A contract polishing shop finishes flat metal fittings by hand against a wheel. The work is dusty and tiring, and results vary between people. The shop wants a six-axis industrial robot arm with a polishing fixture. It is to take a fitting from a tray, hold it to the wheel at any angle and put it back, two shifts a day.

The arm stands on a steel bench beside the wheel and plugs into the shop's existing control cabinet. Polishing dust and splashed compound reach every surface, and loose cables would be caught by trays and guards. The shop runs and repairs its own machines. Its fitters must be able to do routine drive repairs on site without rewiring the arm. If the control fails at full speed, the three large axes must stop without breaking the arm. A fitting must never drop when air or power is lost.

The maker is a small builder of automation machinery. It makes 300 arms a year, has no permanent moulds or dies, and assembles by hand at benches.

| Need | Target or limit |
|---|---|
| Load at the tool face, fixture and work | 7 kg |
| Reach, shoulder axis to wrist centre | 710 mm |
| Work | up to 3 kg, 117 ±1 mm across its gripped edges, centre of mass within 10 mm of its seat |
| Polishing force, with 1 kg of work | 25 N |
| Hold on the work | 3 g |
| Turn about the vertical axis | ±150° |
| Speed, three main axes / three wrist axes | 250 / 350 °/s |
| Repeatability | ±0.05 mm |
| Mass with mounting and fixture | 70 kg at most |
| Foot on the bench with its sockets, mating plugs excluded | 530 × 460 mm |
| Protection of the arm | IP54 |
| Tool face | ISO 9409-1-31.5-4-M5 |
| Cabinet cables | 42-way size 10B, 44-way D-sub |
| Air | 0.4 MPa, 4 mm hose |

The designer's answer:

**What the work asks of each axis**

1. The heaviest steady load is the arm stretched level with 7 kg at the tool. I allow 4.0 kg for the fixture, centred about 0.22 m from the wrist centre, and 3.0 kg for work at 0.313 m (303 mm to its seat, plus 10 mm). Estimated masses are 7.9 kg for the upper arm, 9.0 for the elbow, 5.3 for the forearm and 2.4 for the wrist head.
   - Shoulder: 9.81 × (7.9×0.15 + 9.0×0.34 + 5.3×0.60 + 2.4×0.73 + 4.0×0.93 + 3.0×1.02) = 157 N m.
   - Elbow, by the same sum: 66 N m.
   - Roll and bend: 8.6 for the fixture + 9.2 for the work + 0.5 for the head = 18.3 N m.

2. Polishing 1 kg with 25 N at 0.32 m asks 8.6 + 0.5 + 3.1 + 8.0 = 20.2 N m of the roll and bend axes. That case sizes the wrist. With the arm stretched, it also asks 162 N m of the shoulder and 70 of the elbow.

**Where six motors can go**

3. The upper arm is 340 mm long and the forearm 370 mm, which gives the 710 mm. The upper arm hangs on one side of the column. A fork round the elbow would need a second bearing at each joint and a wider shoulder.

4. The upper arm is a box 69 mm deep with 5.5 mm walls, so 58 mm is free inside. The elbow's 400 W motor is 60 mm square and does not fit. It therefore sits in the elbow with the roll motor, and the upper arm holds no motor.

5. The waist motor stands upright in the turning column. Hung under the waist joint, drive and motor would need 211 mm of depth, where the base has about 50.

**Joints with a hole through them**

6. Axes 1 to 4 use strain-wave reducers with crossed-roller bearings and hollow shafts. One arc minute of play in a planetary gearbox would move work 1.03 m away by 0.30 mm, six times the repeatability allowed. The hollow shaft takes the wiring inside, away from trays and dust. Belts set each motor beside the hole.

7. With the motor's rated torque (2.39, 1.27, 0.48 and 0.19 N m for 750, 400, 150 and 100 W), times ratio, times 0.75 for losses, or the reducer's rating if lower:

| Axis | Motor | Overall ratio | Rated, N m | Needed, N m |
|---|---|---|---|---|
| Waist | 750 W | 80 × 34/32 | 152 | 26 (25 N at 1.03 m) |
| Shoulder | 750 W | 100 × 34/32 | 178 | 162 |
| Elbow | 400 W | 80 × 28/26 | 82 | 70 |
| Roll | 150 W | 50 × 36/30 | 21 | 20.2 |
| Bend | 150 W | 81 | 24 | 20.2 |
| Flange | 100 W | 50 | 7 | 4.9 (25 N at 0.1 m, 2 allowed for air-feed drag, 0.4 for off-centre work) |

Waist and shoulder share flanges, pulleys and sleeves. All six motors have brakes.

**A fork only 149 mm wide**

8. The head turns between two cheeks. From its side to the outside of a cheek there are 39.5 mm. A hollow size 20 reducer is 46 mm to the end of its shaft, so axis 5 uses a flat unit that ends at 23 mm, with its belt beyond. The wiring enters through a hollow trunnion in the other cheek.

9. Axis 6 is built into the head from a frameless motor, brake and size 14 reducer. The smallest housed motor here is 100 mm long. Behind the reducer it would end 53 mm past the wrist centre, 3 mm short of the fork's floor, with no room for a sealed cap.

**Stopping a runaway**

10. Polyurethane buffers end axes 1 to 3. The shoulder's is 36 × 19.2 × 23 mm, or 15.9 cm³. At 16 J/cm³ it takes 255 J, against an estimated 247 J. At full squeeze it presses with 65 MPa × 442 mm² = 29 kN at 83 mm, or 2.4 kN m. In the plain beam of the upper arm that gives about 31 MPa (section modulus 76 cm³); the sections through its round openings are to be tested.

11. The waist is harder. Travel of ±150° leaves 60° of the circle, and its two buffers are 75° long each. They therefore lie in a closed ring on both ends of a slider, which the turning column strikes. This allows ±170°.

12. The base plate is 460 × 415 × 8 mm, and 6 mm thick under the base. It has 13 edge holes for M8 and 8 more close round the base.
   - The edge screws alone would not do. Three of them, 448 mm from the far edge, would take the same 2.4 kN m with 3 × 1.8 = 5.4 kN, some 120 mm from the two nearest foot screws. Those two are only 81 mm apart, so I count half of the plate's width: 5.4 kN × 120 mm over 208 × 8² / 6 mm³ is 292 MPa, and the steel yields at 235.
   - The inner screws stand 25 mm from the foot screws. If the base tips on the edge of its ring, those that hold are 246, 208, 208, 116, 116, 27 and 24 mm from that edge. Their squares add up to 175 000 mm², so the first takes 2.4 kN m × 246 mm / 175 000 mm² = 3.4 kN. Over the 81 mm between two foot screws, 3.4 kN × 25 mm over 81 × 6² / 6 mm³ is 175 MPa.

**Holding the fitting**

13. A 25 mm air cylinder gives 196 N at 0.4 MPa, or about 175 N after friction. Two rubber faces at a friction of 0.6 hold 210 N; 3 kg at 3 g needs 88 N. The one moving jaw opens the gap to 119.4 mm and closes it to 114.4 mm. A normally open valve keeps the clamp shut without power, and a pilot-operated check valve does so without air. The fixture's side plate ends level with the gripping lip, 9 mm past the seat. The work is only about 20 mm thick (2 × 10), so a plate 30 mm past the seat would meet the wheel first, and trays would have to offer the work on posts.

14. Air crosses axis 6 through a rotary feed. Two hoses, 350 and 370 mm long, run outside from the forearm to it, since the trunnion's 13 mm bore is left to the wiring.

**Wiring that can be parted**

15. Four harnesses meet at plugs under the shoulder cover, behind the elbow's side cover and in the cheek. To change one of belts 1 to 4, a fitter cuts the ties, parts the plugs, earth leads and air hoses in the way, and lifts the belt over the open ends. Across the roll axis 375 mm of loose wire takes 270° of twist, or 720° a metre. At the bend axis the harness winds as a flat spiral.

**Making**

- Base, shoulder, shoulder cover, upper arm, elbow and forearm: A356 sand castings, as 300 a year suits patterns and the hollow links need cores. Walls are mostly 5 to 6.5 mm, with draft and 3 mm of stock on machined faces. Milling them from solid would turn most of each block to chips.
- Fork and wrist head: milled from 7075-T6, for accurate seats in thin walls.
- Flanges, pulleys, round covers and tool stack: mostly turned 6061-T6. The input flanges are hard anodised on their rims, as the lip seals would wear a groove in plain aluminium.
- Bend pulley and trunnion: C45 steel with ground journals.
- Brackets and flat covers: laser-cut sheet, bent where needed.
- Bought: servos, reducers, belts, bearings, seals, valves, air feed, cylinder and connectors.

**Assembly**

1. Build each reducer and motor as a bench unit.
2. Fit the waist reducer from below, its motor through the slanted opening, and the shoulder drive through the side.
3. Add the base, thread its harness, then screw on the plate.
4. Hang the upper arm, elbow and forearm, then thread and plug their harnesses.
5. Fit the fork and the bench-built head. Tension belt 5 through the forearm's hatch.
6. Set the joint zeros with gauge pins, close the covers and fit the tool.
7. At the shop, enter the limits of speed and push in the cabinet's amplifiers, and read them back before the first run.

**Check against the brief**

| Target | Verdict |
|---|---|
| 7 kg | Met for torque on estimated masses, shoulder 157 of 178 N m; the motors' heat in the closed castings isn't counted, and has to be worked out and tested |
| 710 mm | Met, 710 |
| Work 3 kg, 117 ±1 mm | Met, 3.0 kg and 114.4 to 119.4 mm |
| 25 N polishing | 20.2 of 21 N m at the roll axis, before any drag from the wheel; to be tested, and past 21 the roll axis needs a higher ratio or a stronger motor |
| 3 g hold | 210 N against 88; friction to be tested |
| ±150° | Met, ±170° |
| 250 / 350 °/s | Designed for 260 / 440 at least; to be tested under load |
| ±0.05 mm | To be tested |
| 70 kg | 63.5 kg estimated; to be weighed |
| 530 × 460 mm | Met, 480 × 415 over plate and sockets |
| IP54 | To be tested |
| Tool face, cables, air | Met: 40 mm spigot with four M5 on 31.5 mm, 42 and 44 contacts, 4 mm push-in inlet |
| Routine drive repair (belts), loss of air or power | Met by layout; changing motor 6 is still open, and clamp leakage is to be tested |
| No loose cables | Not met at the wrist, where two air hoses lie outside |
| Any angle to the wheel, two shifts a day | Not shown; the poses have to be worked out from the places of wheel and trays, and the life of reducers, belts and moving wires from the shop's cycle |
| Runaway stop | By the sums, 175 of 235 MPa in the base plate and 242 of 255 J in the shoulder's buffer; to be tested, and the waist bearing to be confirmed. Not met in the reducers of shoulder and elbow, at 865 of 841 and 395 of 332 N m, nor where the forearm strikes the bench before a buffer acts |

Weak spots:

- The buffers have only 1 to 3% of energy in hand at the motors' top speed, on an estimated material figure. They need a drop test and are renewed after a crash. The amplifiers therefore cap axes 1 to 3 at 260°/s, which leaves the shoulder 0.74 × 222 + 25 = 189 J. These limits are set in the amplifiers themselves, so that they outlast a failed controller.
- The amplifiers also limit the push of a runaway motor, to 300 N m at the shoulder and 200 at the waist. At its peak of 400 N m the shoulder's would add 400 × 0.175 = 70 J over the 10° of squeeze, and the buffer has only 66 J left for it; at 300 it adds 53 J, which makes 242 of 255. The waist brings 0.53 × 290 = 154 J at 260°/s. Over its 30° of squeeze a push of 300 N m would add 157 J, or 311 in all against the 293 that its buffer takes; 200 N m adds 105, which makes 259.
- The waist bearing must be confirmed for the 2.4 kN m of a shoulder crash.
- So must the reducers of shoulder and elbow, which carry their motor's push as well as the stopping of its rotor. At 242 of 255 J the shoulder's buffer presses with about √(242 / 255) × 2.4 = 2.34 kN m, and the reducer carries 300 + (2340 − 300) × 4.4 / 15.9 = 865 N m, against a momentary limit of 841. The elbow's motor pushes with 170 N m. Its buffer takes 0.47 × 104 + 6 + 21 = 76 of 112 J and presses with about √(76 / 112) × 1.5 = 1.24 kN m, which makes 170 + (1240 − 170) × 1.0 / 4.75 = 395 N m against 332. Both are over, so the push must be limited to 260 N m at the shoulder and 100 at the elbow, unless the reducers' maker allows more.
- The two air hoses at the wrist lie outside and can catch on trays or guards. One smooth sleeve and a guide on the fork must hold them close; the slack for the bend axis has to be tried.
- The leads of axis 6 pass the trunnion without their plugs. Changing that motor, or the trunnion's bearing, means crimping new plugs. That is rewiring: either the plugs must be made to pass the bore, or the shop must agree to crimp, which it has still to be asked.
- Roll and flange have software limits only. A runaway of the roll axis would tear its wires; a stop that allows its 540° of travel must be designed.
- Past 40° of shoulder lean, the controller takes 2.25° off the elbow's limit for each further degree. Half a degree would leave 110° at a lean of 90°, with the wrist centre at 260 − 370 × cos 20° = −88 mm, under the bench; 2.25° keeps it at least 100 mm above. The tool, and the elbow's tail past 95° of lean, need limits of their own.
- If the control fails, nothing keeps those limits, and the forearm can strike the bench before a buffer acts. Before release, a safety monitor apart from the controller must be added, to watch both angles and cut the drives in time; the braking distance has to be worked out.
- Work thinner than the 9 mm of the gripping lip still needs posts in the trays, and lip, jaw and side plate would meet the wheel before it. The shop has to be asked for its thinnest fitting, and all three must be made lower than that.
- There is no lifting eye; the arm is slung round the elbow. A casting needs a boss for one, over the centre of mass of the folded arm; its place has to be worked out.
- The first elbow and shoulder cover castings need X-rays for voids.

Not yet in the model that follows:

- Needed for release: lifting eye, hose sleeve and guide, stop for the roll axis, and safety monitor.
- Depending on the answers of the shop and the reducers' maker: plugs of axis 6 that pass the trunnion, lower lip, jaw and side plate, and the lower push limits of shoulder and elbow.

design.py (build123d, millimetres) builds the pieces and their assembly, and ends with product, the parts list, where each made piece names the folder of its shop programs. Its other words: bodies: what moves as one, the first standing still; joins: how the copies of a body hold; joints: a tree, each at 0 in the pose drawn; stops: copies that meet at the end of a range; couples: gears, screws, belts and cables; order: each copy with the way it comes from, and how far; show: about six seconds of the product at work; stands: false if it is held, hung or bolted down; mounted: what a wall, door or bench holds; yearly: how many are made in a year; spec: the ratings, loads, sizes and flows of such a product; drives: what moves each axis; tools: tool points with their payload; harnesses: wires and cables with their ends, holds and runs, cut to length. Part 1 of 6:

FILE: design.py
"""Six-axis enclosed industrial arm, 7 kg payload and 710 mm reach, with an air-clamped polishing fixture."""

import math
from functools import cache
from typing import NamedTuple

from build123d import *


# ---------------------------------------------------------------- axes
SHOULDER_HEIGHT = 260
UPPER_ARM = 340
FOREARM = 370
FOREARM_OFFSET = 15
FLANGE_FACE = 85  # from the wrist centre
POSE = {"waist": 0, "shoulder": 17, "elbow": 102, "roll": 81, "bend": 54, "flange": 14}
TRAVEL = {"waist": (-170, 170), "shoulder": (-100, 110), "elbow": (-120, 135), "roll": (-270, 270), "bend": (-120, 120), "flange": (-360, 360)}
# These are the joints' own ranges. The shoulder's buffer is spent at 121 degrees, short of the plate, and the elbow's at 143, short of the shoulder cover.
# The controller also keeps the links off plate, connector box and column: past 40 degrees of the shoulder, the elbow's limit falls by 2.25 degrees for each one, which also keeps the wrist off the bench.
SEAM = 1  # gap between two links

# Frames of the links: x is forward, y toward the upper arm, z along the link.
BASE = Rot(0, 0, 180)
LINK_1 = BASE * Rot(0, 0, POSE["waist"])
LINK_2 = LINK_1 * Pos(0, 0, SHOULDER_HEIGHT) * Rot(0, POSE["shoulder"], 0)
LINK_3 = LINK_2 * Pos(0, FOREARM_OFFSET, UPPER_ARM) * Rot(0, POSE["elbow"], 0)
LINK_4 = LINK_3 * Rot(0, 0, POSE["roll"])
WRIST = LINK_4 * Pos(0, 0, FOREARM)
LINK_5 = WRIST * Rot(0, POSE["bend"], 0)
LINK_6 = LINK_5 * Rot(0, 0, POSE["flange"])

# ---------------------------------------------------------------- shop standards
STOCK = 3  # left on cast faces that are machined
DRAFT = math.tan(math.radians(2))
PRINT = 35  # how far a core stands out of an opening
LEAD_IN = 0.5
SLIP = 0.04  # comes off a spigot's diameter
RUN = 0.05  # radial play between the parts of a bought unit
GASKET, GASKET_SET = 1, 0.85  # free and squeezed
FOAM, FOAM_SET = 1.5, 1  # closed-cell gaskets of the thin covers, which are drawn down onto metal lands
O_RING, O_GROOVE = 1.5, (2, 1.15)  # cord; groove's width and depth
RUBBER_PRESS = 0.3  # oversize of a seal or grommet in its seat
DRILL_POINT = 140
PITCH = {2.5: 0.45, 3: 0.5, 4: 0.7, 5: 0.8, 6: 1, 10: 1}  # ISO metric coarse; M10 is fine, for the air unions
CLEAR = {2.5: 2.9, 3: 3.4, 4: 4.5, 5: 5.5, 6: 6.6}  # ISO 273 medium
HEAD = {2.5: 4.5, 3: 5.5, 4: 7, 5: 8.5, 6: 10}  # ISO 4762
KEY = {2.5: 2, 3: 2.5, 4: 3, 5: 4, 6: 5}
WASHER = {4: (4.3, 9, 0.8), 5: (5.3, 10, 1)}  # ISO 7089
SUNK = 2.24  # ISO 10642 head, in diameters
DOWEL, DOWEL_PROUD = (4, 10), 4  # ISO 2338
DIAMOND_SHANK, DIAMOND_ACROSS = 5, (3, 6)  # a diamond pin clocks what a pilot centres: its pressed length; the diagonals of its head's relief
DIAMOND_OVER, DIAMOND_SEAT = 0.01, DOWEL[0] - 0.02  # its shank, m6; its reamed seat
ZERO_PIN, ZERO_NOTCH = 6, (2.5, 4)  # the gauge pin that lies across a seam only at the joint's zero; depth and length of its notch in each link


def polar(r, angle):
    return (r * math.cos(math.radians(angle)), r * math.sin(math.radians(angle)))


def circle_of(pcd, count, start=0):
    return [polar(pcd / 2, start + 360 * k / count) for k in range(count)]


def pair_at(r, angle):
    return [polar(r, angle), polar(r, -angle)]


def corners_of(x, y, middle=(0, 0)):
    return [(middle[0] + i * x, middle[1] + j * y) for i, j in ((1, 1), (-1, 1), (-1, -1), (1, -1))]


def facing(way, at):
    """The plane through a point whose normal is one of the six axis directions."""
    normal = {"x": (1, 0, 0), "y": (0, 1, 0), "z": (0, 0, 1)}[way[1]]
    return Plane(at, x_dir=(0, 1, 0) if way[1] == "x" else (1, 0, 0), z_dir=Vector(normal) * (1 if way[0] == "+" else -1))


def top(z, frame=Plane.XY):
    return frame.offset(z)


def under(z, frame=Plane.XY):
    return Plane(frame.offset(z).origin, x_dir=frame.x_dir, z_dir=-frame.z_dir)


class Holes(NamedTuple):
    """A pattern of like holes. The normal of face points out of the metal."""
    face: Plane
    at: list
    d: float
    depth: float
    kind: str = "drilled"  # or "tapped", "reamed", "flat", or "sized": reamed to its bottom, in a jig
    head: tuple = None  # counterbore: diameter and depth
    sunk: float = 0  # countersink's diameter

    @property
    def drill(self):
        """Diameter and full depth of the drilled hole."""
        if self.kind == "tapped":
            return round(self.d - PITCH[self.d], 2), self.depth + 2 * PITCH[self.d]
        return (round(self.d - 0.2, 1), self.depth + 1) if self.kind == "reamed" else (self.d, self.depth)

    def places(self, frame, lift=0):
        """Where the screws of these holes bear."""
        return [frame * self.face.location * Pos(x, y, lift - (self.head[1] if self.head else 0)) for x, y in self.at]


# ---------------------------------------------------------------- drives
# A joint's frame has its origin on the reducer's output face, z toward the input and x toward the motor.
PILOT_H = 4
SPIGOT_H = 5
PULLEY_RIM, PULLEY_SEAT = 1.5, 3  # a pulley's flange is as high as it is thick
PULLEY_HUB = (4, 12)  # from the servo's face
SET_SCREW = (4, 5)
MOTOR_PLATE = 8
BELT_FLOAT = 1.5  # oversize of a motor flange's holes
SLEEVE_FLANGE, SLEEVE_TUBE = 3, {32: (27.5, 23, 14), 25: (25, 21, 10), 20: (18.6, 15, 6)}  # outside, bore, length past the pulley
GROOVE_FLARE = 7  # of each flank of an HTD groove


class Reducer(NamedTuple):
    """A strain-wave unit with its crossed-roller bearing."""
    size: int
    ring: tuple  # diameter, z from, z to
    ring_bolts: tuple  # circle, count, thread
    cover: tuple  # locating diameter, z of its end
    output: tuple  # diameter, length, pilot's diameter
    output_bolts: tuple
    shaft: tuple  # bore, diameter, z of its end
    shaft_pcd: float
    grams: tuple  # ring, output, wave generator

    @property
    def ring_holes(self):
        pcd, count, d = self.ring_bolts
        return Holes(under(self.ring[1]), circle_of(pcd, count), CLEAR[d], self.ring[2] - self.ring[1])

    @property
    def output_at(self):
        pcd, count, _ = self.output_bolts
        return circle_of(pcd, count, 180 / count)

    @property
    def dowel_at(self):
        return [(-self.output_bolts[0] / 2, 0)]

    @property
    def sleeve_at(self):
        return circle_of(self.shaft[1] + 10, 2, 90)


class Servo(NamedTuple):
    """An AC servo with brake and absolute encoder. Its face is z = 0 and its shaft points to -z."""
    watts: int
    frame: float
    corner_d: float
    bolts: tuple  # circle, thread, thickness of the ears
    pilot: float
    shaft: tuple  # diameter, length
    key: tuple  # DIN 6885: width, radius over the key, radius over the keyway
    body: float
    cap: tuple  # encoder housing: diameter, length
    grams: int

    @property
    def holes(self):
        return Holes(top(self.bolts[2]), circle_of(self.bolts[0], 4, 45), CLEAR[self.bolts[1]], self.bolts[2])

    @property
    def plugs(self):
        """For power and for the encoder. The small frame has its own, so that its leads fit no larger motor."""
        return ("Micro-Fit 2x3", "Micro-Fit 2x4") if self.frame > 40 else ("Nano-Fit 2x3", "JST PHD 2x4")

    @property
    def sockets(self):
        """Mouths of the power and the encoder socket."""
        if self.frame > 40:
            return [top(self.body + self.cap[1] + 3).shift_origin((0, y, self.body + self.cap[1] + 3)) for y in (-10, 10)]
        return [facing("+y", (x, self.frame / 2 + 2, self.body + self.cap[1] / 2)) for x in (-7, 7)]


class Belt(NamedTuple):
    """An HTD belt and its two pulleys."""
    pitch: int
    length: int
    width: int
    teeth: tuple  # on the reducer, on the motor
    cord: float  # pitch line above the pulley
    groove: tuple  # HTD form: radius of the bottom, depth, radius of the tips
    back: float

    def radius(self, which):
        return self.teeth[which] * self.pitch / (2 * math.pi) - self.cord

    @property
    def centres(self):
        span = (self.length - self.pitch * sum(self.teeth) / 2) / 2
        return span - (self.radius(0) - self.radius(1)) ** 2 / (2 * span)

    @property
    def face(self):
        return self.width + 2


class Drive(NamedTuple):
    """Reducer, servo and belt, on an input flange on whose rim the joint's lip seal runs."""
    reducer: Reducer
    servo: Servo
    belt: Belt
    flange: tuple  # rim's and spigot's diameter
    flange_bolts: tuple  # circle, thread
    leg: tuple  # of the motor flange: radius, thread
    seal: tuple  # outside, width
    seat: float  # thickness of the cast ring under the flange
    web: float  # of the next link
    stop_dowels: tuple = ()  # of the hard stop on its flange: radius, angle to each side

    @property
    def seat_z(self):
        return self.reducer.cover[1] - SPIGOT_H

    @property
    def motor_z(self):
        return self.reducer.shaft[2] + 2 * PULLEY_RIM + self.belt.face + PULLEY_HUB[1]

    @property
    def motor(self):
        return Pos(self.belt.centres, 0, self.motor_z)

    @property
    def pulley(self):
        return Pos(0, 0, self.reducer.shaft[2])

    @property
    def leg_at(self):
        return [polar(self.reducer.ring_bolts[0] / 2, a) for a in (45, 75, -45, -75)]

    @property
    def flange_at(self):
        return circle_of(self.flange_bolts[0], 12, 15)

    @property
    def dowel_at(self):
        return [(self.flange_bolts[0] / 2, 0)]


REDUCER_32 = Reducer(32, (142, 7, 31), (132, 12, 5), (115, 46), (112, 24, 85), (100, 12, 5), (36, 45, 57), 40.5, (1700, 1220, 230))
REDUCER_25 = Reducer(25, (110, 6, 25), (102, 12, 4), (90, 38), (88, 19, 60), (77, 12, 4), (29, 38, 50), 33.5, (860, 615, 165))
REDUCER_20 = Reducer(20, (90, 5, 22), (84, 12, 3), (75, 35), (72, 17, 50), (62, 12, 3), (21, 30, 46), 25.5, (600, 425, 115))
REDUCER_14 = Reducer(14, (70, 4, 20), (64, 8, 3), (54, 25), (54, 11, 24), (47, 8, 3), (8, 20, 25), 0, (270, 170, 40))
SERVO_750 = Servo(750, 80, 104, (90, 5, 8), 70, (19, 35), (6, 12, 12.3), 104, (62, 18), 2900)
SERVO_400 = Servo(400, 60, 80, (70, 4, 8), 50, (14, 30), (5, 9, 9.3), 98, (54, 18), 1600)
SERVO_150 = Servo(150, 40, 53, (46, 3, 5), 30, (8, 25), (3, 5.2, 5.4), 82, (38, 18), 700)
BELT_275 = Belt(5, 275, 15, (34, 32), 0.57, (1.56, 2.16, 0.5), 1.7)
BELT_225 = Belt(5, 225, 9, (28, 26), 0.57, (1.56, 2.16, 0.5), 1.7)
BELT_180 = Belt(3, 180, 6, (36, 30), 0.38, (0.91, 1.28, 0.3), 1.2)
BELT_339 = BELT_180._replace(length=339, teeth=(30, 30))
DRIVE_32 = Drive(REDUCER_32, SERVO_750, BELT_275, (186, 154), (170, 6), (7.5, 5), (200, 8), 11, 10, (83, 7))
DRIVE_25 = Drive(REDUCER_25, SERVO_400, BELT_225, (154, 132), (144, 5), (6, 4), (164, 6), 10, 9, (70.5, 6))
DRIVE_20 = Drive(REDUCER_20, SERVO_150, BELT_180, (124, 105), (115, 4), (6, 4), (134, 6), 9, 8)

# ---------------------------------------------------------------- end stops of axes 1 to 3
# Each takes the stretched arm with its work at its motor's top speed, the spin of motor and wave generator included, with no help from the brake and no push from the motor.
# The buffers are polyurethane of 74 Shore D, which takes 16 J a cm3 and presses with 65 MPa at the full squeeze. They are renewed after such a crash.
#   axis       kg m2        J, with the fall   buffer, cm3   takes, J   kN   on the reducer, N m (momentary limit)
#   waist      12.2 + 2.8   290                18.3          293        11   170 (738)
#   shoulder   11.5 + 4.4   247                15.9          255        29   660 (841)
#   elbow      3.75 + 1.0   110                7.0           112        22   320 (332)
# The stops act from link to link, so a reducer only has its own rotor to stop.
OVERTRAVEL = 1  # from the controller's limit to the buffer
BUFFER_STROKE, BUFFER_SQUEEZE = {"waist": 30, "shoulder": 10, "elbow": 7}, 0.4  # degrees; as a share of the buffer's length
BUFFER_T, BUFFER_W = {"waist": 13.4, "shoulder": 23, "elbow": 18}, {"waist": 12.2, "shoulder": 19.2, "elbow": 19.2}
STOP_DOWEL, STOP_DOWEL_SUNK = 8, 12.5  # ISO 8734, hardened; how deep it is pressed into its stop
STOP_DOWEL_FIT = (0.01, -0.02)  # the pin, m6; its reamed seat
STOP_GAP = 1  # to what passes by
STOP_FOOT_ANGLE, STOP_SCREW_ANGLE = 20, 15  # to each side of a hard stop's middle
# The waist's travel leaves no room for buffers in line. They lie in the chambers of a ring, on both ends of a slider whose nose stands up through the ring's roof.
SEAT_BORE, SEAT_R, SEAT_H = 196, (72, 97.9), 16
CHAMBER_R, CHAMBER_H, CHAMBER_CORNER_R = (74, 95.5), 13.5, 3.2
ANVIL_R, ANVIL_ANGLE = 86, 14  # the ring's solid block, which guides the slider's neck and ends its stroke
SLIDER_HEAD_ANGLE, SLIDER_NOSE_ANGLE = 8, 5.5
SLIDER_PLAY, BUFFER_PLAY = 0.3, 0.1
WAIST_STOP_T, WAIST_STOP_ANGLE = 7, 22

# ---------------------------------------------------------------- plate and base
PLATE = (460, 415, 8)
PLATE_CORNER_R, PLATE_MARGIN, PLATE_HOLE = 6, 12, 8.5
PLATE_HOLES_AT = [(i * (PLATE[0] / 2 - PLATE_MARGIN) / 2, j * (PLATE[1] / 2 - PLATE_MARGIN)) for j in (-1, 0, 1) for i in range(-2, 3) if j or i == 2]
PLATE_HOLES_AT += [(x, y) for x in (PLATE_MARGIN - PLATE[0] / 2, -127.5) for y in (-75, 75)]  # beside the connector box
PLATE_HOLES_AT += [at for at in circle_of(260, 8, 22.5) if at[0] > -100]  # each beside a screw of the foot, so that a crash doesn't bend the plate
COLUMN_R = 116
BASE_Z, BASE_GAP = 6, 6  # the base stands in a recess of the plate
WAIST_SEAM_Z = 24
TOWER_R, CELLAR_R = 107, 96
WAIST_Z = 50
BOX_X, BOX_HALF, BOX_TOP, BOX_WALL, BOX_REAR_WALL = (-212, -121), 57, 118, 6, 9
BOX_MIDDLE, BOX_POST_R = (-166, 0), 20  # its solid corners take four of the foot's screws
TUNNEL = (48, 20, 34)  # width, top under the skirt, top at its inner mouth
FOOT_AT, FOOT_DOWELS_AT = circle_of(211, 8, 22.5) + corners_of(38.5, 50, BOX_MIDDLE), circle_of(211, 2, 90)
FOOT_SLOT = (6, DOWEL[0] + SLIP)  # in the plate, for the second dowel; it points at the first
PANEL_FACE = Plane((BOX_X[0], 0, 61), x_dir=(0, -1, 0), z_dir=(-1, 0, 0))
PANEL, PANEL_WINDOW = (102, 104, 5), (84, 85)
PANEL_AT = [(x, y) for y in (-47, 47) for x in (-42, 0, 42)]
SOCKET_AT, SOCKET_CUTOUT, SOCKET_FLANGE, SOCKET_H = (0, -21), (66, 35), (93, 43, 5), 28  # size 10B bulkhead housing
SOCKET_SCREWS_AT = corners_of(83 / 2, 32 / 2, SOCKET_AT)
SOCKET_BACK = 3  # where the wires leave the insert
SOCKET_PIN, SOCKET_SHROUD = (1.6, 7), (52, 32, 8)  # the robot is the load, so it has the pins, and the cabinet's cable the sleeves
SOCKET_PINS_AT = [(7 * (column - 3), 5 * (row - 2.5)) for column in range(7) for row in range(6)]
SIGNAL_AT, SIGNAL_CUTOUT, SIGNAL_FLANGE, SIGNAL_BACK = (10, 24), (40, 12), (57, 20, 4), -9  # sealed high-density D-sub, shell size B
SIGNAL_SCREWS_AT = circle_of(47, 2)
JACK_POST, JACK_STUD, JACK_THREAD = (4.75, 6), (3, 9), (2.85, 0.635, 5)  # across flats, height; M3; 4-40 UNC for the plug's jack screws
SIGNAL_PINS_AT = [(2.3 * (k - (count - 1) / 2), y) for y, count in ((2, 15), (0, 15), (-2, 14)) for k in range(count)]
AIR_INLET_AT, EARTH_AT = (-33, 32), (-34, 12)
EARTH_LUG_T, EARTH_WASHER = 1, {3: (3.2, 6, 0.8), 4: (4.3, 8, 1)}  # DIN 6798 A, as squeezed
WEB_EARTH_AT = (58.3, 60)  # radius, angle
LID_FACE = facing("+z", (*BOX_MIDDLE, BOX_TOP))
LID, LID_WINDOW, LID_AT = (70, 94, 4), (48, 72), [(x, y) for x in (-29.5, 29.5) for y in (-38, 0, 38)]
BATTERY_BOARD = (64, 40)
BATTERY_HOLES_AT = [(-28, -16), (28, -16), (-28, -4), (28, -4)]
CELL_HOLDER_PEGS_AT = [(-23.25, 15.5), (23.25, 3.5)]  # AA holder
BOARD_T, SPACER = 1.6, (2.5, 6, 3)  # spacer: thread, height, stud

# ---------------------------------------------------------------- shoulder
SHOULDER_WALL = 6.5
SHOULDER_R = 110
SHOULDER_FACE_Y = 175
SLANT, SLANT_OFFSET = 40, 12
SLANT_FACE = Plane(Pos(0, 0, SHOULDER_HEIGHT + SLANT_OFFSET / math.cos(math.radians(SLANT))) * Rot(SLANT, 0, 0))
SLANT_HALF = round(COLUMN_R / math.cos(math.radians(SLANT)))
SLANT_OPENING, SLANT_SHIFT, SLANT_RIM = (101, 125), -6, 12
CAP_SCREWS_AT = [(side * x, y) for side in (1, -1) for x, y in ((36, 122), (100, 42), (75, -101))]
CAP_SEAT, CAP_SCALLOP = 9, 12
# Rows of a loft: z, x from and to, y from and to, fullness of the section (2 is an ellipse).
CAP_ROWS = [(-STOCK, -116.5, 116.5, -152, 152, 2), (8, -115, 115, -151, 148, 2), (24, -108, 108, -143, 138, 2.1), (38, -94, 94, -126, 120, 2.2), (48, -72, 72, -100, 92, 2.2), (53, -40, 40, -58, 52, 2.1)]
CAP_ROOM_ROWS = [(-5, -109, 109, -145, 144, 2), (8, -108, 108, -144, 141, 2), (23, -102, 102, -137, 132, 2.1), (35, -89, 89, -121, 115, 2.2), (43, -70, 70, -97, 89, 2.2), (48, -39, 39, -56, 50, 2.1)]
TIE_BAR_W, TIE_BAR_T, TIE_BAR_Y = 16, 3, (-130, 28)
TIE_PRONG_X, TIE_PRONG_Y = -36, (-106, -72)  # its side prong stands near motor 2
TIE_BAR_AT, TIE_BAR_UNION_AT = [(0, -123), (0, -111)], (17, -76)
SHOULDER_EARTH_AT = (-15, -117)

# ---------------------------------------------------------------- upper arm
ARM_WALL = 5.5
ARM_INNER_Y = SHOULDER_FACE_Y + SEAM
ARM_PARTING_Y = 187
ELBOW_R = 87.5
BEAM_HALF = (104, 71)  # at the shoulder and at the elbow
BEAM_Y = (181, 243, 250)  # inner face, outer edges, crown
BEAM_EDGE_R = 6
ARM_COVER_T, ARM_COVER_EDGE_R, ARM_COVER_SKIN = 11, 7, 4
ARM_RIM, ARM_LUG = (10, 7), (8, 12)  # width and thickness of a cover's seat; radius and thickness of its lugs
ARM_PLUG, ARM_PLUG_Y, ARM_PLUG_Z = (10, 4), 206, 280  # blanking plugs in the front edge: one level with the shoulder, one under the elbow


class Barrel(NamedTuple):
    """An end of the upper arm, with its round cover."""
    z: float
    r: float
    cover_r: float
    cover_y: float
    screw_r: float
    drive: Drive

    @property
    def axis(self):
        """Its x points away from the beam."""
        return Plane((0, 0, self.z), x_dir=(0, 0, 1 if self.z else -1), z_dir=(0, 1, 0))

    @property
    def screws_at(self):
        return circle_of(2 * self.screw_r, 3)

    @property
    def joint(self):
        return Plane((0, SHOULDER_FACE_Y + self.drive.seat_z, self.z), x_dir=-self.axis.x_dir, z_dir=(0, -1, 0))


LOWER = Barrel(0, SHOULDER_R, 94, 261, 79, DRIVE_32)
UPPER = Barrel(UPPER_ARM, ELBOW_R, 71, 254, 60, DRIVE_25)


class Disc(NamedTuple):
    """A thin round cover. Its land bears on the housing."""
    d: float
    land: float
    pcd: float
    screws: int
    t: float = 3

    @property
    def screws_at(self):
        return circle_of(self.pcd, self.screws)


# ---------------------------------------------------------------- elbow
ELBOW_WALL = 5
ELBOW_FACE_Y = SHOULDER_FACE_Y - FOREARM_OFFSET
NECK_R, NECK_Z = 73, 131
TAIL_Z = -194
ELBOW_ROWS = [(TAIL_Z - 12, -68, 58, -32, 36, 6), (-150, -74, 66, -38, 42, 6), (-95, -81, 77, -54, 49, 4.6), (-45, -88, 88, -84, 60, 2.9), (0, -91, 91, -94, 76, 2.3),
              (40, -90, 90, -91, 82, 2.2), (75, -81, 81, -81, 79, 2.05), (108, -74, 74, -74, 74, 2), (NECK_Z, -NECK_R, NECK_R, -NECK_R, NECK_R, 2), (NECK_Z + 12, -NECK_R, NECK_R, -NECK_R, NECK_R, 2)]
POD_R, POD_END, POD_TIP, POD_OPENING = 41, 80, -34, 52
POD_AXIS = Plane((0, 68, 77), x_dir=(0, -1, -1), z_dir=(1, 0, 0))
POD_SCREWS_AT, POD_CAP_T = circle_of(64, 4), 6
PAD_Z, PAD_X, PAD_HALF, PAD_TILT = -148, -80, (42, 28), 6
ELBOW_AXIS = facing("+y", (0, 0, 0))
NECK_FACE = top(NECK_Z)
TAIL_FACE = facing("-z", (-5, 2, TAIL_Z))
TAIL_COVER, TAIL_WINDOW, TAIL_SCREWS_AT = (122, 66, 3), (94, 52), corners_of(53, 16)
TAIL_LAND = 8  # round each of its screws
SIDE_FACE, SIDE_OPENING = facing("-y", (0, -79, 0)), 112  # passes a hand, and a driver to the screws that tension belt 3
SIDE_COVER = Disc(134, 124, 119, 6)
SIDE_BOSS_R = SIDE_COVER.d / 2 + 0.5
ELBOW_RIM = 8
SIDE_LUG = Plane((8, SIDE_FACE.origin.Y + 8, 20), x_dir=(-1, 0, 0), z_dir=(0, 1, 0))
ELBOW_EARTH_AT = (-26, 9)  # on that lug
TAIL_LUG = Plane((22, 2, -168), x_dir=(-1, 0, 0), z_dir=(0, 0, 1))  # its mast holds the start of the length that twists with axis 4
ELBOW_ZERO_ANGLE = 110
VALVE_BLOCK, VALVE_SCREWS_AT = (76, 36, 16), [(-32, 0), (32, 0)]
VALVE_PORTS_AT, VALVE_PLUG_AT, VALVE_H = [(22, -10), (22, 0), (22, 10)], (-18, 0), 36

# ---------------------------------------------------------------- forearm and wrist fork
FOREARM_WALL = 5
FOREARM_START, FOREARM_END = NECK_Z + SEAM, 298
FOREARM_HALF = (45, 75)
FOREARM_EDGE_R = 7
FOREARM_CONE_R = 68  # the round root tapers to this
FOREARM_WINDOW, FOREARM_LIP = (48, 140, 72), 12  # across, along, round middle
FOREARM_EARTH_AT = (0, 38.5)
HATCH_FACE = facing("-y", (0, -78, 256.5))  # over motor 5's pulley and the screws that tension its belt
HATCH, HATCH_WINDOW, HATCH_AT = (62, 75, 3), (40, 61), [(x, y) for x in (-25.5, 25.5) for y in (-29, 0, 29)]
CHEEK_R, CHEEK_NOSE, CHEEK_BLEND = 57, 9, 25
FORK_HALF, FORK_GAP = 74.5, 36.5
FORK_ROOT = FOREARM_END - FOREARM
FORK_CORNERS_Z = -48  # the root's round corners run out here
FORK_FLOOR, FORK_GAP_R, FORK_SWING = -56, 9, 38.5  # the gap's floor and corners; clearance radius of the head at full bend
WRIST_BUFFER, WRIST_BUFFER_Z = (24, 18, 2), 55  # on the floor's slopes; from axis 5 along the head
BEND_ZERO = (5, 33, -15)  # gauge pin of axis 5: diameter, z, x of its tip
FORK_SCREWS_AT, FORK_DOWELS_AT, FORK_SEAT = corners_of(33, 27), [(34, 55), (-34, -55)], 5
CHEEK_POCKET_R, CHEEK_FLOOR, CHEEK_LUG_R, CHEEK_CORNER_R = 52, 9, 5, 6.5
CHEEK_COVER = Disc(112, 105, 101, 3)
CHEEK_RECESS = (52, 24, 1)  # round the plug: widths at the cover and at the root, depth
BELT_WAY, BELT_WAY_Y = (46, 13), 60.5
BELT_LOBES_AT, BELT_LOBE_D = [(-14, 65), (14, 65)], 12  # widen the way for the belt's two spans
TONGUE = (40, 12, 24)  # carries motor 5
TONGUE_HOLES_Z, TONGUE_HOLES_X = FORK_ROOT - 17.5, 11
PLUG_Z, PLUG_SEAT = FORK_ROOT + 8, (12, 2.5)
AIR_PORT_X, AIR_PORTS_AT, AIR_PAD = -51, [(55, 277), (39, 277)], (34, 18)

# ---------------------------------------------------------------- drive of axis 5
# z runs outward from the head's side. The reducer is a flat size 20 unit of the SHD-2SH pattern, 90 x 19, which comes without input shaft or bearings.
BEND_RATIO = 80
FLAT_RING, FLAT_RING_AT, FLAT_RECESS = (90, 6, 23), circle_of(84, 12), (76, 2.5)  # diameter, z from, z to; its screws; the cover's seat
FLAT_OUTPUT, FLAT_OUTPUT_AT, FLAT_PILOT = (69, 4, 19), circle_of(61.4, 12, 15), (53, 2.5)
FLAT_WAVE = (49, 9, 15)
BEND_HUB, BEND_HUB_AT, BEND_HUB_DOWEL_AT = (71, 22, 13), circle_of(40, 6, 30), [(20, 0)]  # rim, spigot, relief under the bearing
BEND_COVER_T, BEND_PULLEY_Z, BEND_SEAT_D = 3, 25, 10
BEND_SEAT = BEND_SEAT_D + 0.024  # ground to r6, for the wave generator's H7 bore
BEND_BEARINGS_Z = (-1, 17)
PULLEY_RIM_AT = circle_of(16, 3)

# ---------------------------------------------------------------- wrist head and axis 6
HEAD_HALF, HEAD_EDGE_R, HEAD_Z = (36, 35), 8, (-27, 52)
HEAD_WEB_Z, HEAD_BORE = -20, 48
HEAD_CROSS_BORE, HEAD_CROSS_DEPTH = 36, 22
HEAD_WIRE_HOLE, HEAD_EARTH_AT = (0, 21.2, 5.4), (20.5, -5)
HEAD_CAP, HEAD_CAP_AT = (69, 3, 54, 19, 2), circle_of(62, 4, 45)  # flange and its thickness, cup, height, wall
TRUNNION = (56, 6, 13, 10)  # flange, its thickness, bore, where the bearing starts
TRUNNION_AT = circle_of(45, 4, 45)
TRUNNION_SEAL_W = 4
CARRIER, CARRIER_AT = (89, 7, 63), circle_of(71, 6, 30)  # flange, its thickness, pilot
TIE_MOUNT, TIE_MOUNT_AT = (8, 2, 8), (41.5, -75)  # width, foot, height; radius, angle
GUIDE, GUIDE_AT = (72, 3, 5), circle_of(19, 2)  # the cable guide on the trunnion's end: its disc, the height of its hub, overall
GUIDE_TIE, GUIDE_TIE_HOLE = (21, 135), 3  # radius, angle
BEARING_6805, BEARING_6801, BEARING_688 = (25, 37, 7, 28.8), (12, 21, 5, 14.9), (8, 16, 5, 10.6)  # bore, outside, width, over the inner ring
TRUNNION_JOURNAL, PULLEY_JOURNAL, ROTOR_JOURNAL = BEARING_6805[0] + 0.01, BEARING_6801[0] + 0.008, BEARING_688[0] + 0.006  # ground to k5
TRUNNION_END = TRUNNION[3] + BEARING_6805[2] + 1
WAVE_SPRING = 0.5
STATOR, STATOR_Z = (50, 28, 24), 12
ROTOR = (27, 10, 20)
BRAKE, BRAKE_AT = (38, 17), circle_of(30, 3, 30)
SHIELD_Z, SHIELD_PLAY = (39, 44, 47), 0.2  # the wave washer keeps the shield against the reducer
SHIELD_RELIEF = (24, 0.8)  # clears the wave generator's hub: diameter, depth
GLUE = 0.06  # oversize of the stator's seat
SHAFT_Z, SHAFT_FLAT = (-31, 58), 0.7
WAVE_SCREW, WAVE_SCREW_WAY = 4, 11  # draws the wave generator onto the shaft's end; the hole in the reducer's output through which it is driven
MAGNET = (6, 2.5)
ENCODER_BOARD_D, ENCODER_AT = 37, circle_of(30, 2)
TOOL_FLANGE = (60, 7, 13)  # disc, its thickness, overall; the gauge pin in its rim passes 0.5 outside the reducer's hub
TOOL_FLANGE_NECK = (56, 2)  # clears the heads of the reducer's screws
ISO_FLANGE = (40, 20, 6, 31.5)  # ISO 9409-1-31.5-4-M5: spigot, recess, its depth, bolt circle

# ---------------------------------------------------------------- tool
ADAPTER_D = 63
FEED_Z, FEED_D, FEED_CORE, FEED_FLANGE, FEED_PILOT = (107, 167), 98, 70, 11, 30
FEED_AT = circle_of(50, 4)
FEED_PORTS, FEED_SWIVELS, FEED_PORT_Z = (59, 33), (15, 28), 130  # angles round the stack; lean of the two fittings
FEED_BLOCK, FEED_BLOCK_ANGLE = (26, 26, 26), -20
FEED_PLUGS = [(84, 144), (57, 158), (20, 150), (111, 154), (108, 130)]
DISC_D, DISC_Z = 100, 180
STEM_D, STEM_BORE, STEM_FLANGE, STEM_END = 40, 22, (64, 8), 248
STEM_AT, STEM_END_AT = circle_of(70, 4, 45), circle_of(31, 4, 45)
STEM_WINDOW = (16, 226)  # lets the hoses out
FEED_PIN_ANGLE = 45
STEM_PILOT, STEM_PIN_AT, FEED_PIN_AT = 2, [(15.5, 0)], [polar(25, FEED_PIN_ANGLE)]  # a pilot and a pin locate each joint of the stack
NEST_X, NEST_Y, NEST_TOP, NEST_R = (-52, 22), (-99, 20), 303, 34
NEST_LIP = (5, 9)
GRIP_PAD, GRIP_PAD_X, GRIP_REBATE, GRIP_LEAD_IN = (32, 5), -2, 0.7, (2, 30)  # on lip and jaw; the lead-in's width and angle
BED_X, BED_Y, BED_TOP, POST = -14, 99, 258, (8, 85)
SIDE_PLATE, SIDE_PLATE_STEP, SIDE_PLATE_R = (216, 64, 5), (6, 42), 8  # it ends level with the nest's lip
SIDE_PLATE_AT = [(-92, 296), (92, 296)]
CYLINDER_X, CYLINDER_Y, CYLINDER_H = (-56, 16), (44, 78), 38
CYLINDER_AT = [(4, 52), (4, 70)]
CYLINDER_PORTS_AT = [(-22, 50), (-35, 50)]
CHECK_VALVE = (27, 12, 14)
JAW, JAW_Y, JAW_STROKE = (68, 50, 8), 26, 5
JAW_SCREWS_AT = [(-10, 0), (10, 0)]
TORQUE_ARM_T, TORQUE_ARM_W, TORQUE_ARM_Z = 2, 32, 142

# ---------------------------------------------------------------- cable brackets and air fittings
BRACKET_T, BRACKET_R, BRACKET_NECK = 1.5, 1.5, 10
BRACKET_FOOT, BRACKET_TOE = 11, -16  # from the upright's back: the screws, the foot's end
SADDLE = (14, 17)  # height, length
MAST_H, TIE_SLOT = 56, (5, 2.5)
CABLE_PAD = (18, 12)
HOSE_D = 4
BULKHEAD = (10, 12, 9)  # thread, length behind the face, in front
PLUG_IN_ELBOW, PLUG_IN_STEM = (5, 18, 8), 7
GROMMET = (4, 5)  # hole, length
ELBOW_FITTING = (11, 27, 10)  # out to its leg, the leg's length and diameter

# ---------------------------------------------------------------- frames of the joints, in their links
WAIST_MOTOR_ANGLE, SHOULDER_MOTOR_DIP = 10, 10
WAIST_IN = Plane((0, 0, WAIST_Z), x_dir=(*polar(1, WAIST_MOTOR_ANGLE), 0), z_dir=(0, 0, 1))
WAIST_OUT = Plane((0, 0, WAIST_Z), x_dir=(-1, 0, 0), z_dir=(0, 0, 1))
SHOULDER_IN = Plane(facing("-y", (0, SHOULDER_FACE_Y + DRIVE_32.seat_z, SHOULDER_HEIGHT)).location * Rot(0, 0, 180 + SHOULDER_MOTOR_DIP))
ELBOW_IN = Plane((0, ELBOW_FACE_Y + DRIVE_25.seat_z, 0), x_dir=(0, 0, -1), z_dir=(0, -1, 0))
ROLL_IN = Plane((0, 0, NECK_Z + DRIVE_20.seat_z), x_dir=(-1, 0, 0), z_dir=(0, 0, -1))
ROLL_OUT = under(NECK_Z + DRIVE_20.seat_z)
BEND = Plane((0, -HEAD_HALF[1], 0), x_dir=(0, 0, -1), z_dir=(0, -1, 0))
BEND_SUPPORT = Plane((0, HEAD_HALF[1], 0), x_dir=(0, 0, -1), z_dir=(0, 1, 0))
BEND_MOTOR_Z = BEND_PULLEY_Z - PULLEY_HUB[1]
BEND_MOTOR = Plane((BELT_339.centres, 0, BEND_MOTOR_Z), x_dir=(0, 1, 0), z_dir=(0, 0, -1)).location
FLANGE = under(FLANGE_FACE - TOOL_FLANGE[2])
FLANGE_RING = Rot(0, 0, 22.5)


# ================================================================ sketch and feature helpers
def outline(corners, plane=Plane.XY):
    """A closed sketch through corners (u, v), or (u, v, radius) where the corner is rounded."""
    points = [c[:2] for c in corners]
    if sum(a[0] * b[1] - b[0] * a[1] for a, b in zip(points, points[1:] + points[:1])) < 0:
        points.reverse()
    with BuildSketch(plane) as sketch:
        Polygon(*points, align=None)
        for corner in corners:
            if len(corner) == 3:
                fillet(sketch.vertices().sort_by_distance((*corner[:2], 0))[0], corner[2])
    return sketch.sketch


def mirrored(side, i, j):
    """The outline of a symmetric shape, from the corners of one side."""
    return outline([*side, *((i * u, j * v, *radius) for u, v, *radius in side[::-1])])


def turned(corners, on=Plane.XY):
    """A solid of revolution about the normal of a plane, from the corners (r, z) of its half section."""
    with BuildPart() as part:
        revolve(outline(corners, Plane(on.origin, x_dir=on.x_dir, z_dir=-on.y_dir)), Axis(on.origin, on.z_dir))
    return part.part


def section(z, x0, x1, y0, y1, fullness):
    """A superellipse at height z. It is widest at x = 0 and leans in from there, for draft."""
    points = []
    for k in range(40):
        u, v = polar(1, 9 * k - 90)
        size = (abs(u) ** fullness + abs(v) ** fullness) ** (-1 / fullness)
        x = u * size * (x1 if u > 0 else -x0)
        lean = DRAFT * abs(x) * min(fullness - 2, 1)
        points.append((x, v * size * ((y1 if v > 0 else -y0) - lean), z))
    return Face(Wire([Edge.make_spline([Vector(p) for p in points], periodic=True, parameters=list(range(41)))]))


def lofted(rows, count=20):
    """A smooth solid along z. The rows are first spread evenly on curves that never overshoot them."""
    steps = [math.hypot(b[0] - a[0], max(abs(v - u) for u, v in zip(a[1:5], b[1:5]))) for a, b in zip(rows, rows[1:])]
    rates = [[(v - u) / h for u, v in zip(a, b)] for a, b, h in zip(rows, rows[1:], steps)]
    slopes = [rates[0], *([2 * p * q / (p + q) if p * q > 0 else 0 for p, q in zip(a, b)] for a, b in zip(rates, rates[1:])), rates[-1]]
    sections = []
    for i in range(count):
        s, k = i * sum(steps) / (count - 1), 0
        while k < len(steps) - 1 and s > steps[k]:
            s, k = s - steps[k], k + 1
        t, h = s / steps[k], steps[k]
        sections.append(section(*((1 + 2 * t) * (1 - t) ** 2 * a + t * (1 - t) ** 2 * h * p + t * t * (3 - 2 * t) * b + t * t * (t - 1) * h * q
                                  for a, b, p, q in zip(rows[k], rows[k + 1], slopes[k], slopes[k + 1]))))
    with BuildPart() as part:
        loft(sections)
    return part.part


def beyond(face, offset, ridge="y", reach=130):
    """All that lies outside a face by more than offset, above a shallow roof whose ridge is on the parting."""
    across = Plane(face.origin, x_dir=face.x_dir, z_dir=-face.y_dir) if ridge == "y" else Plane(face.origin, x_dir=face.y_dir, z_dir=face.x_dir)
    top, far = offset + reach * DRAFT * 0.6, 400
    with BuildPart() as part:
        extrude(outline([(-far, top - far * DRAFT * 0.6), (0, top), (far, top - far * DRAFT * 0.6), (far, far), (-far, far)], across), far, both=True)
    return part.part


def blended(first, second, radius):
    """Two bodies as one, with a fillet along the crease between them."""
    with BuildPart() as part:
        add(first)
        add(second)
        on = lambda body, edge: body.shells()[0].distance_to(edge @ 0.47) < 0.01
        fillet([e for e in part.edges() if on(second, e) and on(first, e)], radius)
    return part.part


def ring(bore, outside, z0, z1, on=Plane.XY):
    return turned([(bore / 2, z0), (outside / 2, z0), (outside / 2, z1), (bore / 2, z1)], on)


def broken(corners, *which, size=LEAD_IN):
    """A half section with a lead-in chamfer at each of the corners numbered."""
    out = []
    for k, corner in enumerate(corners):
        for other in (corners[k - 1], corners[(k + 1) % len(corners)]) if k in which else ():
            far = math.dist(corner[:2], other[:2])
            out.append(tuple(c + (o - c) * size / far for c, o in zip(corner[:2], other)))
        if k not in which:
            out.append(corner)
    return out


def bore(face, d, depth):
    """The cutter of a flat-bottomed seat with its lead-in."""
    return turned([(0, 1), (d / 2 + LEAD_IN, 1), (d / 2 + LEAD_IN, 0), (d / 2, -LEAD_IN), (d / 2, -depth), (0, -depth)], face)


def skim(face, d, height=3 * STOCK):
    """The cutter that takes the stock off a round face."""
    return ring(0, d, 0, height, face)


def drills(*patterns):
    """The cutters of hole patterns, with their drill points."""
    cutters = []
    for holes in patterns:
        d, depth = holes.drill
        point = 0 if holes.kind == "flat" else d / 2 / math.tan(math.radians(DRILL_POINT / 2))
        mouth = [(holes.d / 2, 0)]
        if holes.head:
            mouth = [(holes.head[0] / 2, 0), (holes.head[0] / 2, -holes.head[1]), (holes.d / 2, -holes.head[1])]
        if holes.sunk:
            mouth = [(holes.sunk / 2, 0), (holes.d / 2, (holes.d - holes.sunk) / 2)]
        step = [(holes.d / 2, -holes.depth), (d / 2, -holes.depth)] if d < holes.d else []
        cutter = turned([(0, 0), *mouth, *step, (d / 2, -depth), (0, -depth - point)])
        cutters += [holes.face.location * Pos(x, y) * cutter for x, y in holes.at]
    return cutters


def lugs(plane, at, r, reach):
    """Round-nosed lugs that run outward from each of the points."""
    with BuildSketch(plane) as sketch:
        for x, y in at:
            with Locations(Pos(x, y) * Rot(0, 0, math.degrees(math.atan2(y, x))) * Pos(reach / 2, 0)):
                SlotCenterToCenter(reach, 2 * r)
    return sketch.sketch


def slab(plane, size, r, z0, z1, at=(0, 0), taper=0):
    """A block with round upright corners."""
    with BuildPart() as part:
        with BuildSketch(plane.offset(z0)):
            with Locations(at):
                RectangleRounded(size[0], size[1], r)
        extrude(amount=z1 - z0, taper=taper)
    return part.part


def seat_holes(drive, joint):
    """In the link that carries a drive: the threads and the dowel hole of its input flange."""
    face = under(drive.seat_z, joint)
    return [Holes(face, drive.flange_at, drive.flange_bolts[1], drive.seat + 2.5, "tapped"), Holes(face, drive.dowel_at, DOWEL[0], DOWEL[1] - DOWEL_PROUD, "reamed")]


def seat_cuts(drive, joint, d):
    face = under(drive.seat_z, joint)
    return [skim(face, d), bore(face, drive.flange[1], drive.seat + 2), *drills(*seat_holes(drive, joint))]


def buffer_angle(name):
    return BUFFER_STROKE[name] / BUFFER_SQUEEZE


def spare_angle(name):
    """Half of what a joint's travel and overtravel leave of the circle."""
    return (360 + TRAVEL[name][0] - TRAVEL[name][1]) / 2 - OVERTRAVEL


def sector(radii, half_angle, corner_r=0, bow=0):
    inner, outer = radii
    with BuildSketch() as sketch:
        with BuildLine():
            for r, side in ((inner, 1), (outer, -1)):
                ThreePointArc(polar(r, side * half_angle), (r + bow, 0), polar(r, -side * half_angle))
                Line(polar(r, -side * half_angle), polar(inner + outer - r, -side * half_angle))
        make_face()
        if corner_r:
            fillet(sketch.vertices(), corner_r)
    return sketch.sketch


def stop_radii(drive):
    """The room between a reducer and its joint's seal."""
    return drive.reducer.ring[0] / 2 + 1.5, drive.flange[0] / 2 - 0.3


class Stop(NamedTuple):
    """A block in that room. Its dowels take the blow, and its screws keep it from tipping."""
    radii: tuple
    half_angle: float
    high: float
    seat: float  # under the screws' heads; level with the top, they are countersunk
    thread: int
    screws_at: list
    dowels_at: list
    dowel: int  # length

    @property
    def outline(self):
        return sector(self.radii, self.half_angle, 1)

    @property
    def sunk(self):
        return min(STOP_DOWEL_SUNK, self.high)

    @property
    def holes(self):
        flush = self.seat == self.high
        return [Holes(top(self.seat), self.screws_at, CLEAR[self.thread], self.seat + 0.5, sunk=SUNK * self.thread * flush), Holes(under(0), self.dowels_at, STOP_DOWEL + STOP_DOWEL_FIT[1], self.sunk + 0.5 * flush, "reamed")]

    @property
    def scallops(self):
        return lugs(top(self.seat), self.screws_at, HEAD[self.thread] / 2 + 0.25, 10)

    def web_holes(self, face, depth):
        """Its threads and dowel holes in the web that it stands on."""
        return [Holes(face, self.screws_at, self.thread, depth, "tapped"), Holes(face, self.dowels_at, STOP_DOWEL + 0.1, depth - 1, "sized")]


def flange_stop(drive, half_angle, high, seat, dowel):
    """It shares two of its input flange's screws."""
    pcd, thread = drive.flange_bolts
    return Stop(stop_radii(drive), half_angle, high, seat, thread, pair_at(pcd / 2, STOP_SCREW_ANGLE), pair_at(*drive.stop_dowels), dowel)


def buffer_block(name, drive, seat, screw_angle, dowels_at):
    """It stands on the web between two buffers, and passes under the heads of the flange's screws."""
    pcd, thread = drive.flange_bolts
    return Stop(stop_radii(drive), spare_angle(name) - buffer_angle(name) - STOP_FOOT_ANGLE, drive.reducer.ring[2] - thread - STOP_GAP, seat, thread, pair_at(pcd / 2, screw_angle), dowels_at, 24)


HARD_STOP_32 = flange_stop(DRIVE_32, STOP_FOOT_ANGLE, REDUCER_32.ring[2] - STOP_GAP, 24, 22)
HARD_STOP_25 = flange_stop(DRIVE_25, STOP_FOOT_ANGLE, REDUCER_25.ring[2] - STOP_GAP, 18, 20)
WAIST_DOG = flange_stop(DRIVE_32, WAIST_STOP_ANGLE, WAIST_STOP_T, WAIST_STOP_T, 16)
BUFFER_BLOCK_32 = buffer_block("shoulder", DRIVE_32, 18, 21, [(83, 0), *pair_at(83, 11)])
BUFFER_BLOCK_25 = buffer_block("elbow", DRIVE_25, 13, 8.5, pair_at(63, 6))
ANVIL_MIDDLE = (ANVIL_R + SEAT_BORE / 2) / 2
BUFFER_SEAT = Stop(SEAT_R, 180, SEAT_H, 10.5, 5, [*pair_at(ANVIL_MIDDLE, 8), *pair_at(85, 134), (-85, 0)], [(ANVIL_MIDDLE, 0), *pair_at(85, 146)], 20)


def zero_notch(face, r, toward, length=ZERO_NOTCH[1]):
    """A half-round notch in the edge of a rim, on the side that a direction of its link points to."""
    at = face.to_local_coords(face.origin + Vector(toward) * (r + ZERO_PIN / 2 - ZERO_NOTCH[0]))
    return Holes(face, [(at.X, at.Y)], ZERO_PIN, length, "flat")


def web_holes(drive, joint):
    """In the link that a drive turns: the holes for the output's screws, and the seat of its diamond pin."""
    r = drive.reducer
    return [Holes(joint, r.output_at, CLEAR[r.output_bolts[2]], drive.web + STOCK + 1), Holes(joint, r.dowel_at, DIAMOND_SEAT, DIAMOND_SHANK, "reamed")]


def web_faces(drive):
    """Diameters to which a web is faced: toward the reducer, and under the screws."""
    return drive.flange[0] + 2 if drive.stop_dowels else drive.reducer.ring[0] + 4, drive.reducer.output_bolts[0] + 2 * BRACKET_FOOT + 3


def earth_thread(joint):
    """On the bare back of a size 32 web."""
    return Holes(under(-DRIVE_32.web, joint), [polar(*WEB_EARTH_AT)], 4, DRIVE_32.web + 1.5, "tapped")


def web_cuts(drive, joint, d):
    rim, (front, back) = top(drive.seat_z - SEAM, joint), web_faces(drive)
    return [skim(rim, d), bore(rim, *drive.seal), skim(joint, front, STOCK + 1), skim(under(-drive.web, joint), back, STOCK + 1),
            bore(joint, drive.reducer.output[2], drive.web + 1), *drills(*web_holes(drive, joint))]


def stop_angle(name, inner, outer, sense):
    """Where the buffer block of a web stands: opposite the input flange's stop at the middle of the travel."""
    stop = (outer.inverse() * inner * Pos(-1, 0, 0)).position
    return math.degrees(math.atan2(stop.Y, stop.X)) + sense * (sum(TRAVEL[name]) / 2 - POSE[name]) + 180


# The two sides of each joint, in the product's frame.
J1, J1_OUT = LINK_1 * WAIST_IN.location, BASE * WAIST_OUT.location
J2, J2_OUT = LINK_1 * SHOULDER_IN.location, LINK_2 * LOWER.joint.location
J3, J3_OUT = LINK_3 * ELBOW_IN.location, LINK_2 * UPPER.joint.location
J4, J4_OUT = LINK_3 * ROLL_IN.location, LINK_4 * ROLL_OUT.location
J5, J5_OUT = WRIST * BEND.location, LINK_5 * BEND.location
J6, J6_OUT = LINK_5 * FLANGE.location * FLANGE_RING, LINK_6 * FLANGE.location
SUPPORT, SUPPORT_OUT = WRIST * BEND_SUPPORT.location, LINK_5 * BEND_SUPPORT.location
WAIST_STOP_FACE = Plane(WAIST_OUT.location * Rot(0, 0, 180 + WAIST_MOTOR_ANGLE))
ARM_STOP_FACES = {end: Plane(end.joint.location * Rot(0, 0, angle)) for end, angle in ((LOWER, stop_angle("shoulder", J2, J2_OUT, 1)), (UPPER, stop_angle("elbow", J3, J3_OUT, -1)))}
ZERO_SIDE = {"waist": (0, -1, 0), "shoulder": (-1, 0, 0), "elbow": (polar(1, ELBOW_ZERO_ANGLE)[1], 0, polar(1, ELBOW_ZERO_ANGLE)[0]), "roll": (0, -1, 0), "flange": (0, -1, 0)}


# ================================================================ base
BASE_RIM_Z = WAIST_Z + DRIVE_32.seat_z - SEAM
FOOT_HOLES = [Holes(under(BASE_Z), FOOT_AT, 6, 12, "tapped"), Holes(under(BASE_Z), FOOT_DOWELS_AT, DOWEL[0], DOWEL[1] - DOWEL_PROUD, "reamed")]
PANEL_THREADS = Holes(PANEL_FACE, PANEL_AT, 4, 17, "tapped")
LID_THREADS = Holes(LID_FACE, LID_AT, 4, BOX_WALL + 1.5, "tapped")
BASE_NOTCH = zero_notch(under(BASE_Z), COLUMN_R, ZERO_SIDE["waist"], WAIST_SEAM_Z - BASE_Z + 0.5)
BUFFER_SEAT_THREADS = BUFFER_SEAT.web_holes(WAIST_STOP_FACE, DRIVE_32.web + STOCK + 2)
PANEL_WINDOW_DEPTH = BOX_REAR_WALL + 6

PLATE_SCREW_HOLES = Holes(under(0), FOOT_AT, CLEAR[6], PLATE[2], sunk=SUNK * 6)
PLATE_DOWEL_HOLES = Holes(top(BASE_Z), FOOT_DOWELS_AT[:1], DOWEL[0], BASE_Z + 0.2, "reamed")


def plate_outline():
    with BuildSketch() as sketch:
        RectangleRounded(*PLATE[:2], PLATE_CORNER_R)
        with Locations(*PLATE_HOLES_AT):
            Circle(PLATE_HOLE / 2, mode=Mode.SUBTRACT)
    return sketch.sketch


def plate_recess():
    """It drains at the rear edge."""
    with BuildSketch(top(BASE_Z)) as sketch:
        Circle(COLUMN_R + BASE_GAP)
        RectangleRounded(PLATE[0] / 2 + 10, 2 * BOX_HALF + 8, 9, align=(Align.MAX, Align.CENTER))
    return sketch.sketch


def plate_slot():
    with BuildSketch(top(BASE_Z)) as sketch:
        with Locations(FOOT_DOWELS_AT[1]):
            SlotOverall(*FOOT_SLOT, rotation=90)
    return sketch.sketch


def make_base_plate():
    with BuildPart() as part:
        extrude(plate_outline(), PLATE[2])
        extrude(plate_recess(), PLATE[2], mode=Mode.SUBTRACT)
        extrude(plate_slot(), -BASE_Z, mode=Mode.SUBTRACT)
        add(drills(PLATE_SCREW_HOLES, PLATE_DOWEL_HOLES), mode=Mode.SUBTRACT)
    return part.part


def base_skin():
    """Ring, seal tower and connector box."""
    foot, rim, web = BASE_Z - STOCK, BASE_RIM_Z + STOCK, WAIST_Z + STOCK
    mouth, rear, front = DRIVE_32.seal[0] / 2 - STOCK, BOX_X[0] - STOCK - 2, BOX_X[1]
    with BuildPart() as part:
        add(slab(Plane.XY, (front - rear, 2 * BOX_HALF), 6, foot, BOX_TOP + STOCK, ((front + rear) / 2, 0), taper=1.2))
        fillet(part.edges().group_by(Axis.Z)[-1], 3)
        add(slab(Plane.XY, (60, 2 * BOX_HALF - 48), 6, foot, WAIST_SEAM_Z, (-COLUMN_R, 0), taper=2))
        add(turned([(0, foot), (COLUMN_R + 0.5, foot), (COLUMN_R, WAIST_SEAM_Z), (TOWER_R, WAIST_SEAM_Z, 2), (TOWER_R - 1.5, rim), (mouth, rim), (mouth - 1.5, web, 4), (0, web)]))
    return part.part


def base_core():
    """The cellar under the web, the room in the box, and the cable tunnel between them."""
    foot, web, hole = BASE_Z - STOCK, WAIST_Z - DRIVE_32.web - STOCK, REDUCER_32.output[2] / 2 - STOCK
    inside = (BOX_X[0] + BOX_REAR_WALL - 2.5, BOX_X[1] - BOX_WALL)
    with BuildPart() as part:
        add(slab(Plane.XY, (inside[1] - inside[0], 2 * (BOX_HALF - BOX_WALL)), BOX_POST_R, foot, BOX_TOP - BOX_WALL, (sum(inside) / 2, 0), taper=1.5))
        fillet(part.edges().group_by(Axis.Z)[-1], 2.5)
        add(turned([(0, foot), (CELLAR_R, foot), (CELLAR_R - 1.2, web, 4), (hole, web), (hole, WAIST_Z + STOCK), (0, WAIST_Z + STOCK)]))
        add(slab(Plane.XY, (70, TUNNEL[0]), 5, foot, TUNNEL[1], (-COLUMN_R, 0), taper=2))
        add(slab(Plane.XY, (30, TUNNEL[0] - 8), 8, foot, TUNNEL[2], (-CELLAR_R + 9, 0), taper=2))
        extrude(part.faces().sort_by(Axis.Z)[0], PRINT / 2, taper=3)
    return part.part


def panel_window():
    with BuildSketch(PANEL_FACE) as sketch:
        RectangleRounded(*PANEL_WINDOW, 4.5)
    return sketch.sketch


def make_base():
    with BuildPart() as part:
        add(base_skin())
        add(base_core(), mode=Mode.SUBTRACT)
        for face in (under(BASE_Z), PANEL_FACE, LID_FACE):
            split(bisect_by=face, keep=Keep.BOTTOM)
        extrude(panel_window(), -PANEL_WINDOW_DEPTH, mode=Mode.SUBTRACT)
        extrude(LID_FACE * frame(LID_WINDOW, 6.5), -BOX_WALL - 1, mode=Mode.SUBTRACT)
        add([*web_cuts(DRIVE_32, WAIST_OUT, 2 * TOWER_R + 4), skim(WAIST_OUT, SEAT_BORE, BASE_RIM_Z - WAIST_Z)], mode=Mode.SUBTRACT)
        add(drills(*FOOT_HOLES, *BUFFER_SEAT_THREADS, PANEL_THREADS, LID_THREADS, BASE_NOTCH, earth_thread(WAIST_OUT)), mode=Mode.SUBTRACT)
    return part.part


# ================================================================ shoulder
CAP_THREADS = Holes(SLANT_FACE, CAP_SCREWS_AT, 5, SLANT_RIM + 2, "tapped")
TIE_BAR_THREADS = Holes(SLANT_FACE, TIE_BAR_AT, 4, 8.5, "tapped")
SHOULDER_EARTH_THREAD = Holes(SLANT_FACE, [SHOULDER_EARTH_AT], 4, 9.5, "tapped")
CAP_HOLES = Holes(top(CAP_SEAT), CAP_SCREWS_AT, CLEAR[5], CAP_SEAT + 0.5)
SHOULDER_AXIS = Plane((0, 0, SHOULDER_HEIGHT), x_dir=(0, 0, -1), z_dir=(0, 1, 0))
COLUMN_AXIS = Plane.XY.rotated((0, 0, -90))
SKIRT_FACE = under(WAIST_SEAM_Z + SEAM)
WAIST_SEAT_D = DRIVE_32.flange[0] + 29
SHOULDER_NOTCHES = [zero_notch(SKIRT_FACE, COLUMN_R, ZERO_SIDE["waist"]), zero_notch(top(SHOULDER_FACE_Y, SHOULDER_AXIS), SHOULDER_R, ZERO_SIDE["shoulder"])]


@cache
def shoulder_skin():
    foot, end = WAIST_SEAM_Z + SEAM - STOCK, SHOULDER_FACE_Y + 2 * STOCK
    column = turned([(0, foot - 6), (COLUMN_R, foot), (COLUMN_R, 430), (0, 430)], COLUMN_AXIS)
    barrel = turned([(0, 0), (SHOULDER_R + 2, 0), (SHOULDER_R, end), (0, end)], SHOULDER_AXIS)
    with BuildPart() as part:
        add(blended(column, barrel, 6))
        for face in (SLANT_FACE, facing("+y", (0, SHOULDER_FACE_Y, SHOULDER_HEIGHT))):
            add(beyond(face, STOCK, reach=COLUMN_R / 2), mode=Mode.SUBTRACT)
    return part.part
